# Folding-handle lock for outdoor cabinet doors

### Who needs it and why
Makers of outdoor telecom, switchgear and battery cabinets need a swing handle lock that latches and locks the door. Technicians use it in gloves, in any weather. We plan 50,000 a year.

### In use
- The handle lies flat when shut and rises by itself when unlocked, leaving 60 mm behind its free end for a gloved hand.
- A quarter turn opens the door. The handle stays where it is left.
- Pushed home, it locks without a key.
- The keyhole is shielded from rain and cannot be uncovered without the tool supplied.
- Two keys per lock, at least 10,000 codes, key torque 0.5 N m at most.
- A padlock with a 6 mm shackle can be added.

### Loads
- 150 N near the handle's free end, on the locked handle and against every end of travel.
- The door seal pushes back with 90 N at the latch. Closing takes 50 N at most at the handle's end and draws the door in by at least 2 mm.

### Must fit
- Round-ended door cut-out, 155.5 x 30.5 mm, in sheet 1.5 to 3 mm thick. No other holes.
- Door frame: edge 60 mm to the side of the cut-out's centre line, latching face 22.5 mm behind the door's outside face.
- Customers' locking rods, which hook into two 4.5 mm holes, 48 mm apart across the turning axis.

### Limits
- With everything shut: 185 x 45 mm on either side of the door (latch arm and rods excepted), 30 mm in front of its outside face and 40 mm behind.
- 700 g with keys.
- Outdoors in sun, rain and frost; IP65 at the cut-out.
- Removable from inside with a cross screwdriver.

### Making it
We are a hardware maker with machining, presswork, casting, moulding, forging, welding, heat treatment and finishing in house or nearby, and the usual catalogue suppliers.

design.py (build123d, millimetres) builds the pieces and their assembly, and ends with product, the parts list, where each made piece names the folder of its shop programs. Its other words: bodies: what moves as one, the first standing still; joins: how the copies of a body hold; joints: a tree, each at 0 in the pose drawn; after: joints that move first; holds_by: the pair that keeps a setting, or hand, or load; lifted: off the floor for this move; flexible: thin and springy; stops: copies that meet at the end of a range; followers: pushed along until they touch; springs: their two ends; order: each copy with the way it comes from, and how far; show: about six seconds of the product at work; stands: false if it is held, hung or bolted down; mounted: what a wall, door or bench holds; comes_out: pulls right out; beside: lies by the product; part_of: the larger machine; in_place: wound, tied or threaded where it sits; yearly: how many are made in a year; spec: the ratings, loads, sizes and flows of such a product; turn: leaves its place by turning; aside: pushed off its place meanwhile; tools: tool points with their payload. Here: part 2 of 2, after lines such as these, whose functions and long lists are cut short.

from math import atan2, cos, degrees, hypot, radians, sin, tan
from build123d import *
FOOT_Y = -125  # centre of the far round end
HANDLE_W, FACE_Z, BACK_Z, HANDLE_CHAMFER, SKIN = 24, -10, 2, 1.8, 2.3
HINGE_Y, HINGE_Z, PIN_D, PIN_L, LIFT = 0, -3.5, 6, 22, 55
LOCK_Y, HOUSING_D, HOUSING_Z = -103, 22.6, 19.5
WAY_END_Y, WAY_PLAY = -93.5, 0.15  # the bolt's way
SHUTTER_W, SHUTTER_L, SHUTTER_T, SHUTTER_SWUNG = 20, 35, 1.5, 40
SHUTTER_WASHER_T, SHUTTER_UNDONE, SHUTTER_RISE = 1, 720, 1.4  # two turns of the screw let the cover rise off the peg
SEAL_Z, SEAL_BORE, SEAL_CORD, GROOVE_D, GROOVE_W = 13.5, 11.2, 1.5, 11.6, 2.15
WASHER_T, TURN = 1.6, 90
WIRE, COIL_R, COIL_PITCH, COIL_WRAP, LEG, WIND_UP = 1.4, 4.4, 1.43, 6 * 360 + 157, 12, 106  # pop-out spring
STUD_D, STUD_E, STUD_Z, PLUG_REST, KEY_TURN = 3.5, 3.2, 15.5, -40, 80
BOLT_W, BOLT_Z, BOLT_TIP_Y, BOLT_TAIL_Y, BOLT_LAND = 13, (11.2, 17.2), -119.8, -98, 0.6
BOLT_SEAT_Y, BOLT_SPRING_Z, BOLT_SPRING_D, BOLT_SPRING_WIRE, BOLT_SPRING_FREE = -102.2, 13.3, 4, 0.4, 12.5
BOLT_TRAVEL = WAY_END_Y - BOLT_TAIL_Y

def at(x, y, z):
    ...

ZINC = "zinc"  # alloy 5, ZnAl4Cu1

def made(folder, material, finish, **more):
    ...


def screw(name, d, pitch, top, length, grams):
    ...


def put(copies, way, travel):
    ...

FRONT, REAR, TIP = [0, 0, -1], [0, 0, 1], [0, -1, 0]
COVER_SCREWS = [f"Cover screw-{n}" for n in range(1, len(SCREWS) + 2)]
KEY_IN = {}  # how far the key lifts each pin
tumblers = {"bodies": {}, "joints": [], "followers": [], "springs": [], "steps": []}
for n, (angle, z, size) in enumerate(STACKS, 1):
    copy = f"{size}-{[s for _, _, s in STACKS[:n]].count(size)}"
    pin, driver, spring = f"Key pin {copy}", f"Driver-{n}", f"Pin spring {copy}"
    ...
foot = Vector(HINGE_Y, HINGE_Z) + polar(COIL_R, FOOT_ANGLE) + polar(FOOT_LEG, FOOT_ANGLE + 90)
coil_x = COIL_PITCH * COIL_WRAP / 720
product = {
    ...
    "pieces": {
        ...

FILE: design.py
        "Key": made("key", ZINC, "nickel"),
        "Wrench": made("wrench", "steel C45", "nickel"),
        "Cover screw": screw("countersunk cross-recess screw M4x12, DIN 965, A2, with locking patch", 4, 0.7, -1.7, 12, 1.3),
        "Catch screw": screw("countersunk cross-recess screw M3x8, DIN 965, A2, with locking patch", 3, 0.5, -1.3, 8, 0.5),
        "Retainer screw": screw("pan head cross-recess screw M3x8, ISO 7045, A2, with locking patch", 3, 0.5, 0, 8, 0.8),
        "Cam screw": screw("hexagon head screw with cross recess M6x12, A2", 6, 1, 0, 12, 4.8),

        "Security screw": screw("button head security screw M5x10, six-lobe T25 with pin, A2, with locking patch", 5, 0.8, 0, 10, 3),
        "Flat washer": {"bought": "ISO7089 M6", "finish": "stainless steel"},
        "Keyhole washer": {"bought": "ISO7089 M5", "finish": "stainless steel"},
        "Spring washer": {"bought": "spring lock washer M6, DIN 127 B, 6.1 x 11.8 x 1.6", "material": "stainless steel 304", "finish": "stainless steel", "grams": 0.9},
        "Hinge pin": {"bought": "ISO2338 6x22", "material": "stainless steel 303", "finish": "stainless steel"},
        "Wave washer": {"bought": "wave spring washer 14.3 x 22 x 0.4, free height 1.25, 90 N", "material": "stainless spring steel 301", "finish": "stainless steel", "grams": 0.7, "flexible": True},
        "Snap ring": {"bought": "round wire snap ring DIN 7993 A14, on a shaft 14, wire 1", "material": "spring steel", "finish": "steel, oiled", "grams": 0.25, "flexible": True},
        "Plug clip": {"bought": "DIN6799 7", "material": "stainless spring steel 301", "finish": "stainless steel", "flexible": True},
        "O-ring": {"bought": "ORING 11.2x1.5", "material": "rubber EPDM"},
        "Key ring": {"bought": "split key ring 16, two turns of 0.7 wire", "material": "spring steel", "finish": "nickel", "grams": 0.3},
    },
    "bodies": {
        "frame": ["Body-1"],
        "spindle": ["Spindle-1", "O-ring-1", "Wave washer-1", "Snap ring-1", "Stop plate-1", "Star washer-1", "Flat washer-1", "Spring washer-1", "Cam screw-1", "Pop-out spring-1"],
        "handle": ["Handle-1", "Hinge pin-1", "Shell-1", "Sleeve-1", "Retainer-1", "Retainer screw-1"],
        "keyhole washer": ["Keyhole washer-1"],
        "keyhole cover": ["Keyhole cover-1"],
        "security screw": ["Security screw-1"],
        "plug": ["Plug-1", "Plug clip-1"],
        "bolt": ["Bolt-1", "Bolt spring-1"],
        **tumblers["bodies"],
    },
    "joins": [["Gasket-1", "Body-1", "glue"], ["Hinge pin-1", "Handle-1", "press"], ["Sleeve-1", "Shell-1", "press"],
              ["Plug clip-1", "Plug-1", "snap"], ["Snap ring-1", "Spindle-1", "snap"], *[["Key ring-1", name, "linked"] for name in ("Key-1", "Key-2", "Wrench-1")]],
    "joints": [
        {"name": "turn", "type": "hinge", "on": "frame", "moves": "spindle", "at": at(0, 0, SEAL_Z), "axis": FRONT, "range": [0, TURN], "after": {**KEY_IN, "key": KEY_TURN, "lift": LIFT}, "holds_by": ["Wave washer-1", "Body-1"], "lifted": True},
        {"name": "lift", "type": "hinge", "on": "spindle", "moves": "handle", "at": at(0, HINGE_Y, HINGE_Z), "axis": [1, 0, 0], "range": [-0.25, LIFT], "after": {**KEY_IN, "key": KEY_TURN}, "holds_by": ["Bolt-1", "Catch plate-1"], "lifted": True},
        {"name": "screw", "type": "screw", "on": "handle", "moves": "security screw", "at": at(0, FOOT_Y, FACE_Z), "axis": FRONT, "pitch": 0.8, "range": [0, 11 * 360], "comes_out": True},
        {"name": "raise", "type": "slide", "on": "handle", "moves": "keyhole washer", "at": at(0, FOOT_Y, FACE_Z), "axis": FRONT, "range": [0, SHUTTER_RISE], "after": {"screw": SHUTTER_UNDONE}, "holds_by": ["Security screw-1", "Keyhole washer-1"]},  # the cover rises with its washer
        {"name": "swing", "type": "hinge", "on": "keyhole washer", "moves": "keyhole cover", "at": at(0, FOOT_Y, FACE_Z), "axis": REAR, "after": {"screw": SHUTTER_UNDONE, "raise": SHUTTER_RISE}, "holds_by": ["Handle-1", "Keyhole cover-1"]},
        {"name": "key", "type": "hinge", "on": "handle", "moves": "plug", "at": at(0, LOCK_Y, 0), "axis": REAR, "range": [0, KEY_TURN], "after": KEY_IN},  # the hand turns the key back before it can draw it
        {"name": "bolt", "type": "slide", "on": "handle", "moves": "bolt", "at": at(0, LOCK_Y, sum(BOLT_Z) / 2), "axis": [0, 1, 0], "range": [0, BOLT_TRAVEL]},
        *tumblers["joints"],
    ],
    "stops": [
        {"joint": "turn", "at": 0, "between": ["Stop plate-1", "Body-1"]},
        {"joint": "turn", "at": TURN, "between": ["Stop plate-1", "Body-1"]},
        {"joint": "lift", "at": LIFT, "between": ["Handle-1", "Spindle-1"]},
        {"joint": "key", "at": 0, "between": ["Plug-1", "Shell-1"]},
        {"joint": "key", "at": KEY_TURN, "between": ["Plug-1", "Shell-1"]},
        {"joint": "bolt", "at": 0, "between": ["Bolt-1", "Retainer-1"]},
    ],
    "followers": [{"joint": "bolt", "between": ["Bolt-1", "Plug-1"], "toward": -1}, *tumblers["followers"]],
    "springs": [
        {"copy": "Pop-out spring-1", "from": ["handle", at(-coil_x, HINGE_Y - LEG, HINGE_Z - COIL_R)], "to": ["spindle", at(coil_x, foot.X, foot.Y)]},
        {"copy": "Bolt spring-1", "from": ["handle", at(0, WAY_END_Y, BOLT_SPRING_Z)], "to": ["bolt", at(0, BOLT_SEAT_Y, BOLT_SPRING_Z)]},
        *tumblers["springs"],
    ],
    "order": [
        {"group": "cylinder", "steps": [{"put": ["Shell-1"]}, put(["Plug-1"], FRONT, 28), put(["Plug clip-1"], [-1, 0, 0], 18), *tumblers["steps"], put(["Sleeve-1"], REAR, 28)]},
        {"group": "handle", "steps": [
            {"group": "bolt", "steps": [{"put": ["Bolt-1"]}, put(["Bolt spring-1"], [0, 1, 0], 10)]},
            {"put": ["Handle-1"]}, put(["@bolt"], TIP, 50), put(["@cylinder"], FRONT, 30),
            put(["Retainer-1"], TIP, 30), put(["Retainer screw-1"], TIP, 35), put(["Keyhole cover-1"], FRONT, 10), put(["Keyhole washer-1"], FRONT, 12), put(["Security screw-1"], FRONT, 15),
            {"group": "spindle", "steps": [{"put": ["Spindle-1"]}, put(["Wave washer-1"], REAR, 22), put(["O-ring-1"], REAR, 18), put(["Pop-out spring-1"], FRONT, 15)]},
            put(["@spindle"], REAR, 20), put(["Hinge pin-1"], [1, 0, 0], 25),
        ]},
        {"put": ["@handle"]},
        {"group": "body", "steps": [{"put": ["Body-1"]}, put(["Catch plate-1"], FRONT, 25), put(["Catch screw-1", "Catch screw-2"], FRONT, 30)]},
        {**put(["@body"], REAR, 55), "aside": {"Bolt-1": [0, 3.5, 0]}},
        *[put([name], REAR, 15) for name in ("Snap ring-1", "Stop plate-1", "Star washer-1", "Flat washer-1", "Spring washer-1", "Cam screw-1")],
        put(["Gasket-1"], REAR, 40), put(["Rear cover-1"], REAR, 35), put(COVER_SCREWS, REAR, 18),
        put(["Wrench-1"], [1, 0, 0], 20), *[put([name], REAR, 15) for name in ("Key-2", "Key-1", "Cam-1")],
        {"put": ["Key ring-1"], "in_place": "threaded"},
    ],
    "show": [
        {"move": {"screw": SHUTTER_UNDONE}, "seconds": 0.8},
        {"move": {"raise": SHUTTER_RISE}, "seconds": 0.3},
        {"move": {"swing": 100}, "seconds": 0.7},
        {"move": KEY_IN, "seconds": 0.3},
        {"move": {"key": KEY_TURN}, "seconds": 0.6},
        {"move": {"lift": LIFT}, "seconds": 0.8},
        {"move": {"turn": TURN}, "seconds": 1.1},
        {"move": {"turn": 0}, "seconds": 0.9},
        {"move": {"lift": 0}, "seconds": 0.7},
        {"move": {"key": 0}, "seconds": 0.4},
        {"move": {**dict.fromkeys(KEY_IN, 0), "swing": -SHUTTER_SWUNG}, "seconds": 0.7},
        {"move": {"raise": 0}, "seconds": 0.3},
        {"move": {"screw": 0}, "seconds": 0.8},
    ],
    "stands": False,
    "mounted": ["Body-1"],
    "beside": ["Key-1", "Key-2", "Wrench-1", "Key ring-1", "Cam-1"],
    "part_of": "outdoor equipment cabinet",
    "spec": {
        "mates": [["Spindle-1", "M6"]],
        "swap": {"pull": FRONT, "grip": "Body-1", "tools": True, "undo": ["Cam screw-1", *COVER_SCREWS]},
        "ip": 65,  # the aim at the cut-out, once a door squeezes the gasket
        "watts": 0,
        "grams": 620,
        "work": [{"drive": "key", "by": "finger", "out": "bolt", "travel": 4, "newtons": 10}],
        "loads": [{"joint": "turn", "newtons": 150}, {"joint": "lift", "newtons": 150}, {"joint": "key", "newton_metres": 0.5}],
    },
}
